**Product brief: long feeler gauge set**

**Who needs it and why**
- Machine fitters and engine mechanics check gaps deep inside machines: between rolls, under machine feet, beside pistons. Short gauges do not reach.
- They need one hand-held set of thickness blades that stays together in use and between jobs.

**What it must do**
- Measure any gap from 0.05 to 1.00 mm in steps of 0.05 mm, with no more than two blades together.
- Hold the thickness limits of DIN 2275 on every blade.
- Reach places 150 mm inside a machine.
- Pass through inspection openings 15 mm wide.
- Let the user swing any blade at least 120° out of the closed set, to either side, so that the rest can serve as the handle.
- Show each blade's size, readable at arm's length.

**Loads and duty**
- Drag in the gap is up to 5 N on any blade, the thinnest included. It must not tear or stretch a blade.
- Blades bend in daily use and must spring straight again.
- A user can replace a damaged blade by hand, without special tools.

**Size, mass and storage**
- Mass: no more than 150 g.
- The closed set lies in a tool tray compartment 250 mm long, 40 mm wide and 30 mm deep.
- It also hangs on workshop hooks made of 10 mm rod.

**Environment**
- Indoor workshops, with oily hands, metal dust and some damp.

**Volume**
- 20,000 sets a year.

**Open**
- Processes and suppliers are open.

---

**Which thicknesses**

The range has 20 steps. One blade for each would make a pack of 0.05 × (20 × 21 / 2) = 10.5 mm. At the blade outline chosen below that is about 209 g, against a limit of 150 g. The other extreme is a doubling series of 0.05, 0.10, 0.20, 0.40 and 0.80 mm. It is light, but a gap of 0.75 mm then takes four blades.

I choose 13 blades: 0.05 to 0.30 mm in steps of 0.05, then 0.40 to 1.00 mm in steps of 0.10. Every full tenth is a single blade. The odd sizes above 0.30 mm are a tenth plus the 0.05 mm blade. Two blades reach 1.30 mm without missing a step, and the pack is 5.95 mm thick.

Errors add when blades are paired. DIN 2275 allows ±(3 + s/80) µm, with s in micrometres. For 0.90 + 0.05 mm that is 14.3 + 3.6 = 17.9 µm, still under half a step (25 µm).

**Long enough to reach, light enough to carry**

The set needs something at the heel to join the blades, and that does not enter the gap. With a 25 mm ring there, a 200 mm blade has 193.5 mm from hole to tip. Less about 24 mm of ring, 169 mm is clear. A 150 mm blade would leave about 119 mm, which is too short. A 300 mm blade reaches further, but the set would weigh about 180 g.

The width lies between the opening and buckling. At 13 mm the blade has 1 mm a side in a 15 mm opening. Take a blade gripped at one end, with its tip steadied in the gap 150 mm away. The 0.30 mm blade then buckles at 2.05π²EI/L² = 5.4 N, with E = 206 GPa. At 10 mm wide this falls to 4.2 N, below the drag.

The thinner blades cannot do this at any width that fits. The 0.25 mm blade buckles at 3.1 N, and the 0.05 mm blade at far less. They must be fed in with the fingers close to the gap.

**Holding the set together**

The usual answer is a case with a pivot screw. Two full-length steel cheeks 1 mm thick weigh 2 × 1 × 13 × 200 × 0.00785 = 41 g and take the set to about 160 g. Half-length cheeks would meet the mass but leave the thin tips bare. Either way a slotted pivot screw needs a screwdriver, and the set needs a separate loop to hang by.

A split ring through one hole in each blade does all three jobs: hinge, hanger and fastening meant to open by hand. It gives up clamping, so the fingers must hold the chosen blade. The loose hinge also lets blades be paired when they are not neighbours. The 0.90 and 0.05 mm blades lie 4.0 mm apart at the heel, and the thin one simply bends across.

**Sizing the ring**

The ring is a stock 25 mm key ring of 2.0 mm wire, 21 mm inside. When it hangs, 3.25 mm of blade stands inside it above the wire, so about 18 mm is left for the 10 mm hook. A 15 mm ring of the same wire leaves only about 8 mm. A 32 mm ring stands higher than the 30 mm tray unless it is laid over.

The far side of the ring stops the swing. Each blade turns at least 154.2° either way from the ring's own line. With the ring skewed 6° to the pack, 148° remains on the worse side.

The two turns must open for a blade and otherwise stay shut, even with the 5 N drag pulling through the ring. Wire of 1.3 mm would open more easily, but with 1.5 N of initial tension it lets the 0.05 mm blade in at 1.6 N. Coiled to the same stress, 2.0 mm wire holds its turns shut with 1.5 × (2.0/1.3)³ × 23.7/23 = 5.6 N.

The spring rate is about Gd⁴/(8D³) = 13 N/mm for one active turn, so the 1.00 mm blade needs 5.6 + 13 = 18.6 N. The wire then sees 8FD/(πd³) ≈ 140 MPa in shear, which is low for spring wire. Opening the turns for the 0.05 mm blade takes 6.2 N. The whole set weighs 1.2 N, so its own weight does not work that blade in between them.

**The hole and the heel**

The doubled wire measures 4.0 mm across and the hole 6.5 mm. The spare 2.5 mm lets the ring lean. At 38° the two wires cut the blade's plane over 4.0/cos 38° = 5.1 mm, and crossing a 1.00 mm blade adds 0.8 mm. That still passes, where a 4.5 mm hole would be 1.4 mm too small.

The hole centre is 6.5 mm from the heel, the same as half the width, so at least 3.25 mm of steel surrounds the hole. On the thinnest blade a 5 N pull gives 5/(6.5 × 0.05) = 15 MPa across the hole, and 5/(2.0 × 0.05) = 50 MPa of bearing on one wire.

**Steel that springs back**

Bending a 0.30 mm blade to a 50 mm radius stresses it to Et/2R = 620 MPa. Mild steel would keep the bend. I use spring steel strip, C75S, bought hardened and tempered to 420 to 600 HV.

The faces stay unplated. Even 5 µm of plating a side adds 10 µm, while the 0.05 mm blade is allowed only ±3.6 µm. An oil film keeps off rust instead.

**One outline for 260,000 blades**

At 13 blades a set, the year's need suits a coil-fed press. The strip comes rolled to gauge and slit to width with dressed edges, so its edges become the blade's edges and the mill sets the thickness. No hardening follows, since that would bow and scale the blades.

One die station pierces the hole. The next pilots on it and crops the heel of one blade and the tip of the next with one punch. Five die sets cover the 13 gauges at a clearance of 8 to 12.5% of thickness a side.

Cropping shapes the ends. A square tip would catch its corners on the way in. A full half-round of 6.5 mm radius would meet the edges at a tangent, and the punch would leave a feather there. An 8 mm radius meets them at about 36° and still leads the blade in.

The hole and edges are then brushed free of burr with the faces covered. The size is etched flush, in figures 4.5 mm high and 63 mm from the heel, so nothing stands above the face. Thickness is checked 3 mm from the tip, on the part that enters the gap first. Oiling comes last.

**Putting it together**

The blades are stacked from 1.00 mm at the bottom to 0.05 mm on top. A wedge lifts one end of the ring, and the blades are wound on in that order, a few at a time, with thin ones backed by a thicker neighbour. The ring is turned until all hang free and its turns have shut. Count, order and swing are checked, because thin oiled blades stick together and are easily missed or doubled.

**Check against the brief**

- **Range and steps:** met. One or two blades give every step to 1.30 mm.
- **DIN 2275:** specified on the strip, but not shown until checked at the tip of the finished blades.
- **150 mm reach:** met in length by all blades, at 169 mm. Missed in stiffness by the five blades under 0.30 mm where the gap itself lies 150 mm beyond the fingers. The 0.30 mm blade is not shown to pass, since at its lower thickness limit it buckles at 5.1 N even with an ideal grip, which leaves almost no margin for a real one, and is to be tried in the hand. Before release all six need a stiff carrier strip on the ring, shorter than the blades and slim enough for the 15 mm opening, that holds them flat to just short of the gap. It has still to be worked out and tried.
- **15 mm opening:** met, at 13 mm.
- **Swing of 120°:** met, at 148° or more.
- **Readable sizes:** to be tested on oiled blades.
- **5 N drag:** met for strength, at 15 MPa across the thinnest blade's hole and 50 MPa under the wire, against a yield point above 1000 MPa. The fingers should pull the blade itself. With the rest of the set as the handle the pull passes through the ring, whose turns stay shut up to 5.6 N. But a 0.05 mm edge turned into their groove spreads them with up to 5/(2 tan 13°) = 11 N, so the ring needs a guard there that comes off by hand. Whether a thin blade can still wedge between them is to be tested.
- **Springing straight:** met for the 0.30 mm blade at a 50 mm radius, with 620 MPa against the same yield point. Thicker blades need gentler bends, 103 mm for the 1.00 mm one, and sharp creases will spoil thin ones. The buyer must still say how tightly and how often they bend.
- **Blade change by hand:** to be tested. It takes up to about 18.6 N, which is hard on a thumbnail and calls for some thin wedge, which the set still lacks.
- **Mass:** met. The blades come to 118.7 g and the ring to 3.4 g, and the set is specified at 122 g. A carrier strip 1 mm thick, reckoned at the full blade length, brings it to 142 g. That leaves 8 g for the strip's guides and the other new parts.
- **Tray:** met. The closed set is under 220 mm long with the ring pulled out in line, and the ring is 25 mm across, against 250 × 40 × 30 mm.
- **10 mm hook:** met, with about 18 mm free.
- **Damp:** not shown. It depends on the oil film being kept up, and how often is to be settled by a damp test. Metal dust must be wiped off before measuring.
- **20,000 sets a year:** suits the press route; winding on 260,000 blades is still to be timed; not costed.

Two points stay open. There is no case to protect the tips, and sorting by size leaves the thinnest blade on the outside of the pack. The tips need a slip-on cover, and the carrier strip must lie over that blade.

The model does not yet include the carrier strip and other parts called for above.

design.py (build123d, millimetres) builds the pieces and their assembly, and ends with product, the parts list, where each made piece names the folder of its shop programs. Its other words: bodies: what moves as one, the first standing still; joints: a tree, each at 0 in the pose drawn; holds_by: the pair that keeps a setting, or hand, or load; stops: copies that meet at the end of a range; order: each copy with the way it comes from, and how far; show: about six seconds of the product at work; stands: false if it is held, hung or bolted down; slack: loose by nature, but captive; along: threaded on before the wire is fixed; yearly: how many are made in a year; spec: the ratings, loads, sizes and flows of such a product; tolerances: datums, sizes and fits that matter, by piece.

FILE: design.py
from math import asin, cos, degrees, hypot, radians, sin

from build123d import *


# Blades: hardened strip with dressed edges, rolled to the thickness limits of DIN 2275
# Each carries its thickness in flush etched figures, 4.5 high and 63 from the heel; as lettering they are left off
BLADE_LENGTH = 200
BLADE_WIDTH = 13
END_RADIUS = 8
HOLE_D = 6.5
HOLE_TO_HEEL = 6.5
HOLE_TO_TIP = BLADE_LENGTH - HOLE_TO_HEEL

# Each blade's thickness and its angle in the fan, from the bottom of the pack upward
FAN = {
    1.00: -19.3,
    0.90: -17.3,
    0.80: -9.5,
    0.70: -8.1,
    0.60: -5.8,
    0.50: 1.8,
    0.40: -0.2,
    0.30: 7.3,
    0.25: 8.1,
    0.20: 8.1,
    0.15: 8.7,
    0.10: 8.7,
    0.05: 10.5,
}
PACK = sum(FAN)
GAUGED_AT = 3 - HOLE_TO_TIP  # the thickness is checked at the tip, which enters the gap first

# Split ring, a stock 25 mm key ring: two flat turns pressed shut, and a crossover between the wire's ends
RING_OD = 25
WIRE_D = 2
RING_PRELOAD = 5.6  # newtons of initial tension between the turns, which keep the thinnest blade out
CROSSOVER = 35
RING_R = (RING_OD - WIRE_D) / 2
TURN_Z = WIRE_D / 2

# The ring leans in the holes, and the heels step along it
RING_LEAN = 38
RING_YAW = -6
CROSSOVER_AT = -120
RING_Z = RING_R * cos(radians(RING_LEAN)) + TURN_Z * sin(radians(RING_LEAN)) + WIRE_D / 2
RING_PLANE = Pos(Z=RING_Z) * Rot(Z=RING_YAW) * Rot(X=RING_LEAN - 90)

# How far each blade swings from the ring's yaw, one way and the other, until its edge meets the far side of the ring
SWING = {
    1.00: (-154.2, 155.7), 0.90: (-155.3, 156.2), 0.80: (-156.0, 156.3), 0.70: (-156.4, 156.3), 0.60: (-156.5, 156.2),
    0.50: (-156.6, 156.0), 0.40: (-156.6, 155.8), 0.30: (-156.5, 155.6), 0.25: (-156.4, 155.4), 0.20: (-156.4, 155.2),
    0.15: (-156.3, 155.1), 0.10: (-156.3, 155.0), 0.05: (-156.2, 154.9),
}
SWUNG_OUT = -158  # a blade in use, from the closed pack


def make_blade(thickness):
    """Parallel strip with an arc at each end. The hole is at the origin, and the tip points to -x."""
    with BuildPart() as blade:
        with BuildSketch():
            with Locations((HOLE_TO_HEEL - BLADE_LENGTH / 2, 0)):
                SlotOverall(BLADE_LENGTH, 2 * END_RADIUS)
                Rectangle(BLADE_LENGTH, BLADE_WIDTH, mode=Mode.INTERSECT)
            Circle(HOLE_D / 2, mode=Mode.SUBTRACT)
        extrude(amount=thickness)
    return blade.part


def make_split_ring():
    """Round wire along the upper turn, the two bends of the crossover (on +x) and the lower turn."""
    x, y = RING_R * cos(radians(CROSSOVER / 2)), RING_R * sin(radians(CROSSOVER / 2))
    with BuildPart() as ring:
        with BuildLine():
            upper = ThreePointArc((x, y, TURN_Z), (-RING_R, 0, TURN_Z), (x, -y, TURN_Z))
            down = TangentArc(upper @ 1, (hypot(RING_R, TURN_Z), 0, 0), tangent=upper % 1)
            level = TangentArc(down @ 1, (x, y, -TURN_Z), tangent=down % 1)
            ThreePointArc(level @ 1, (-RING_R, 0, -TURN_Z), (x, -y, -TURN_Z))
        with BuildSketch(Plane(upper @ 0, z_dir=upper % 0)):
            Circle(WIRE_D / 2)
        sweep()
    return ring.part


def pivot(thickness):
    """The middle of a blade's hole: where the ring passes through that layer of the pack."""
    height = sum(t for t in FAN if t > thickness) + thickness / 2 - PACK / 2
    along = degrees(asin(height / cos(radians(RING_LEAN)) / RING_R))
    return (RING_PLANE * Rot(Z=along) * Pos(X=-RING_R)).position


def place(thickness):
    return Pos(pivot(thickness)) * Rot(Z=FAN[thickness]) * Pos(Z=-thickness / 2)


if __name__ == "__main__":
    assembly = Compound(children=[
        RING_PLANE * Rot(Z=CROSSOVER_AT) * make_split_ring(),  # Split ring-1
        place(1.00) * make_blade(1.00),  # Blade 1.00-1
        place(0.90) * make_blade(0.90),  # Blade 0.90-1
        place(0.80) * make_blade(0.80),  # Blade 0.80-1
        place(0.70) * make_blade(0.70),  # Blade 0.70-1
        place(0.60) * make_blade(0.60),  # Blade 0.60-1
        place(0.50) * make_blade(0.50),  # Blade 0.50-1
        place(0.40) * make_blade(0.40),  # Blade 0.40-1
        place(0.30) * make_blade(0.30),  # Blade 0.30-1
        place(0.25) * make_blade(0.25),  # Blade 0.25-1
        place(0.20) * make_blade(0.20),  # Blade 0.20-1
        place(0.15) * make_blade(0.15),  # Blade 0.15-1
        place(0.10) * make_blade(0.10),  # Blade 0.10-1
        place(0.05) * make_blade(0.05),  # Blade 0.05-1
    ])

BLADE = {t: f"Blade {t:.2f}" for t in FAN}
CODE = {t: f"{round(t * 100):03d}" for t in FAN}
JOINT = {t: f"swing {CODE[t]}" for t in FAN}
RANGE = {t: [round(RING_YAW + end - FAN[t], 1) for end in SWING[t]] for t in FAN}
LIMIT = {t: round(0.003 + t / 80, 4) for t in FAN}  # plus or minus on the thickness, DIN 2275

product = {
    "name": "Feeler gauge set on a split ring",
    "yearly": 20000,
    "pieces": {
        "Split ring": {"bought": f"split key ring {RING_OD} x {WIRE_D}, close-coiled with {RING_PRELOAD} N initial tension, tempered, nickel plated",
                       "material": "spring steel", "finish": "nickel", "grams": 3.4},
        **{BLADE[t]: {"folder": f"blade_{CODE[t]}", "material": "spring steel", "finish": "satin grey steel"} for t in FAN},
    },
    "bodies": {"ring": ["Split ring-1"], **{f"blade {CODE[t]}": [f"{BLADE[t]}-1"] for t in FAN}},
    # The blades hang loose on the ring, and the fingers hold the chosen one
    # They also tilt and slide round the ring, and the thin ones bend; only the swing is a joint
    "joints": [{"name": JOINT[t], "type": "hinge", "on": "ring", "moves": f"blade {CODE[t]}", "at": pivot(t), "axis": [0, 0, 1],
                "range": RANGE[t], "slack": True, "holds_by": "hand"} for t in FAN],
    "stops": [{"joint": JOINT[t], "at": end, "between": [f"{BLADE[t]}-1", "Split ring-1"]} for t in FAN for end in RANGE[t]],
    # One end of the ring is lifted, and each blade is wound on between the turns
    "order": [{"put": ["Split ring-1"]}, *[{"put": [f"{BLADE[t]}-1"], "along": "Split ring-1"} for t in FAN]],
    "show": [
        {"move": {JOINT[t]: -FAN[t] for t in FAN}, "seconds": 1.2},
        {"move": {JOINT[0.30]: SWUNG_OUT - FAN[0.30]}, "seconds": 1.6},
        {"move": {JOINT[0.25]: SWUNG_OUT - FAN[0.25]}, "seconds": 1.4},
        {"move": {JOINT[t]: 0 for t in FAN}, "seconds": 1.8},
    ],
    "stands": False,  # held in the hand, or hung by the ring
    # The measuring faces: the rolling mill holds the thickness, and the limit applies right to the deburred edges
    "tolerances": {BLADE[t]: {"datums": [[GAUGED_AT, 0, 0]], "features": [{"at": [GAUGED_AT, 0, t], "place": LIMIT[t]}]} for t in FAN},
    "spec": {
        "grams": 122,
        # The drag of a gap on the thinnest blade
        "loads": [{"on": "Blade 0.05-1", "newtons": 5, "way": [-cos(radians(FAN[0.05])), -sin(radians(FAN[0.05])), 0]}],
    },
}
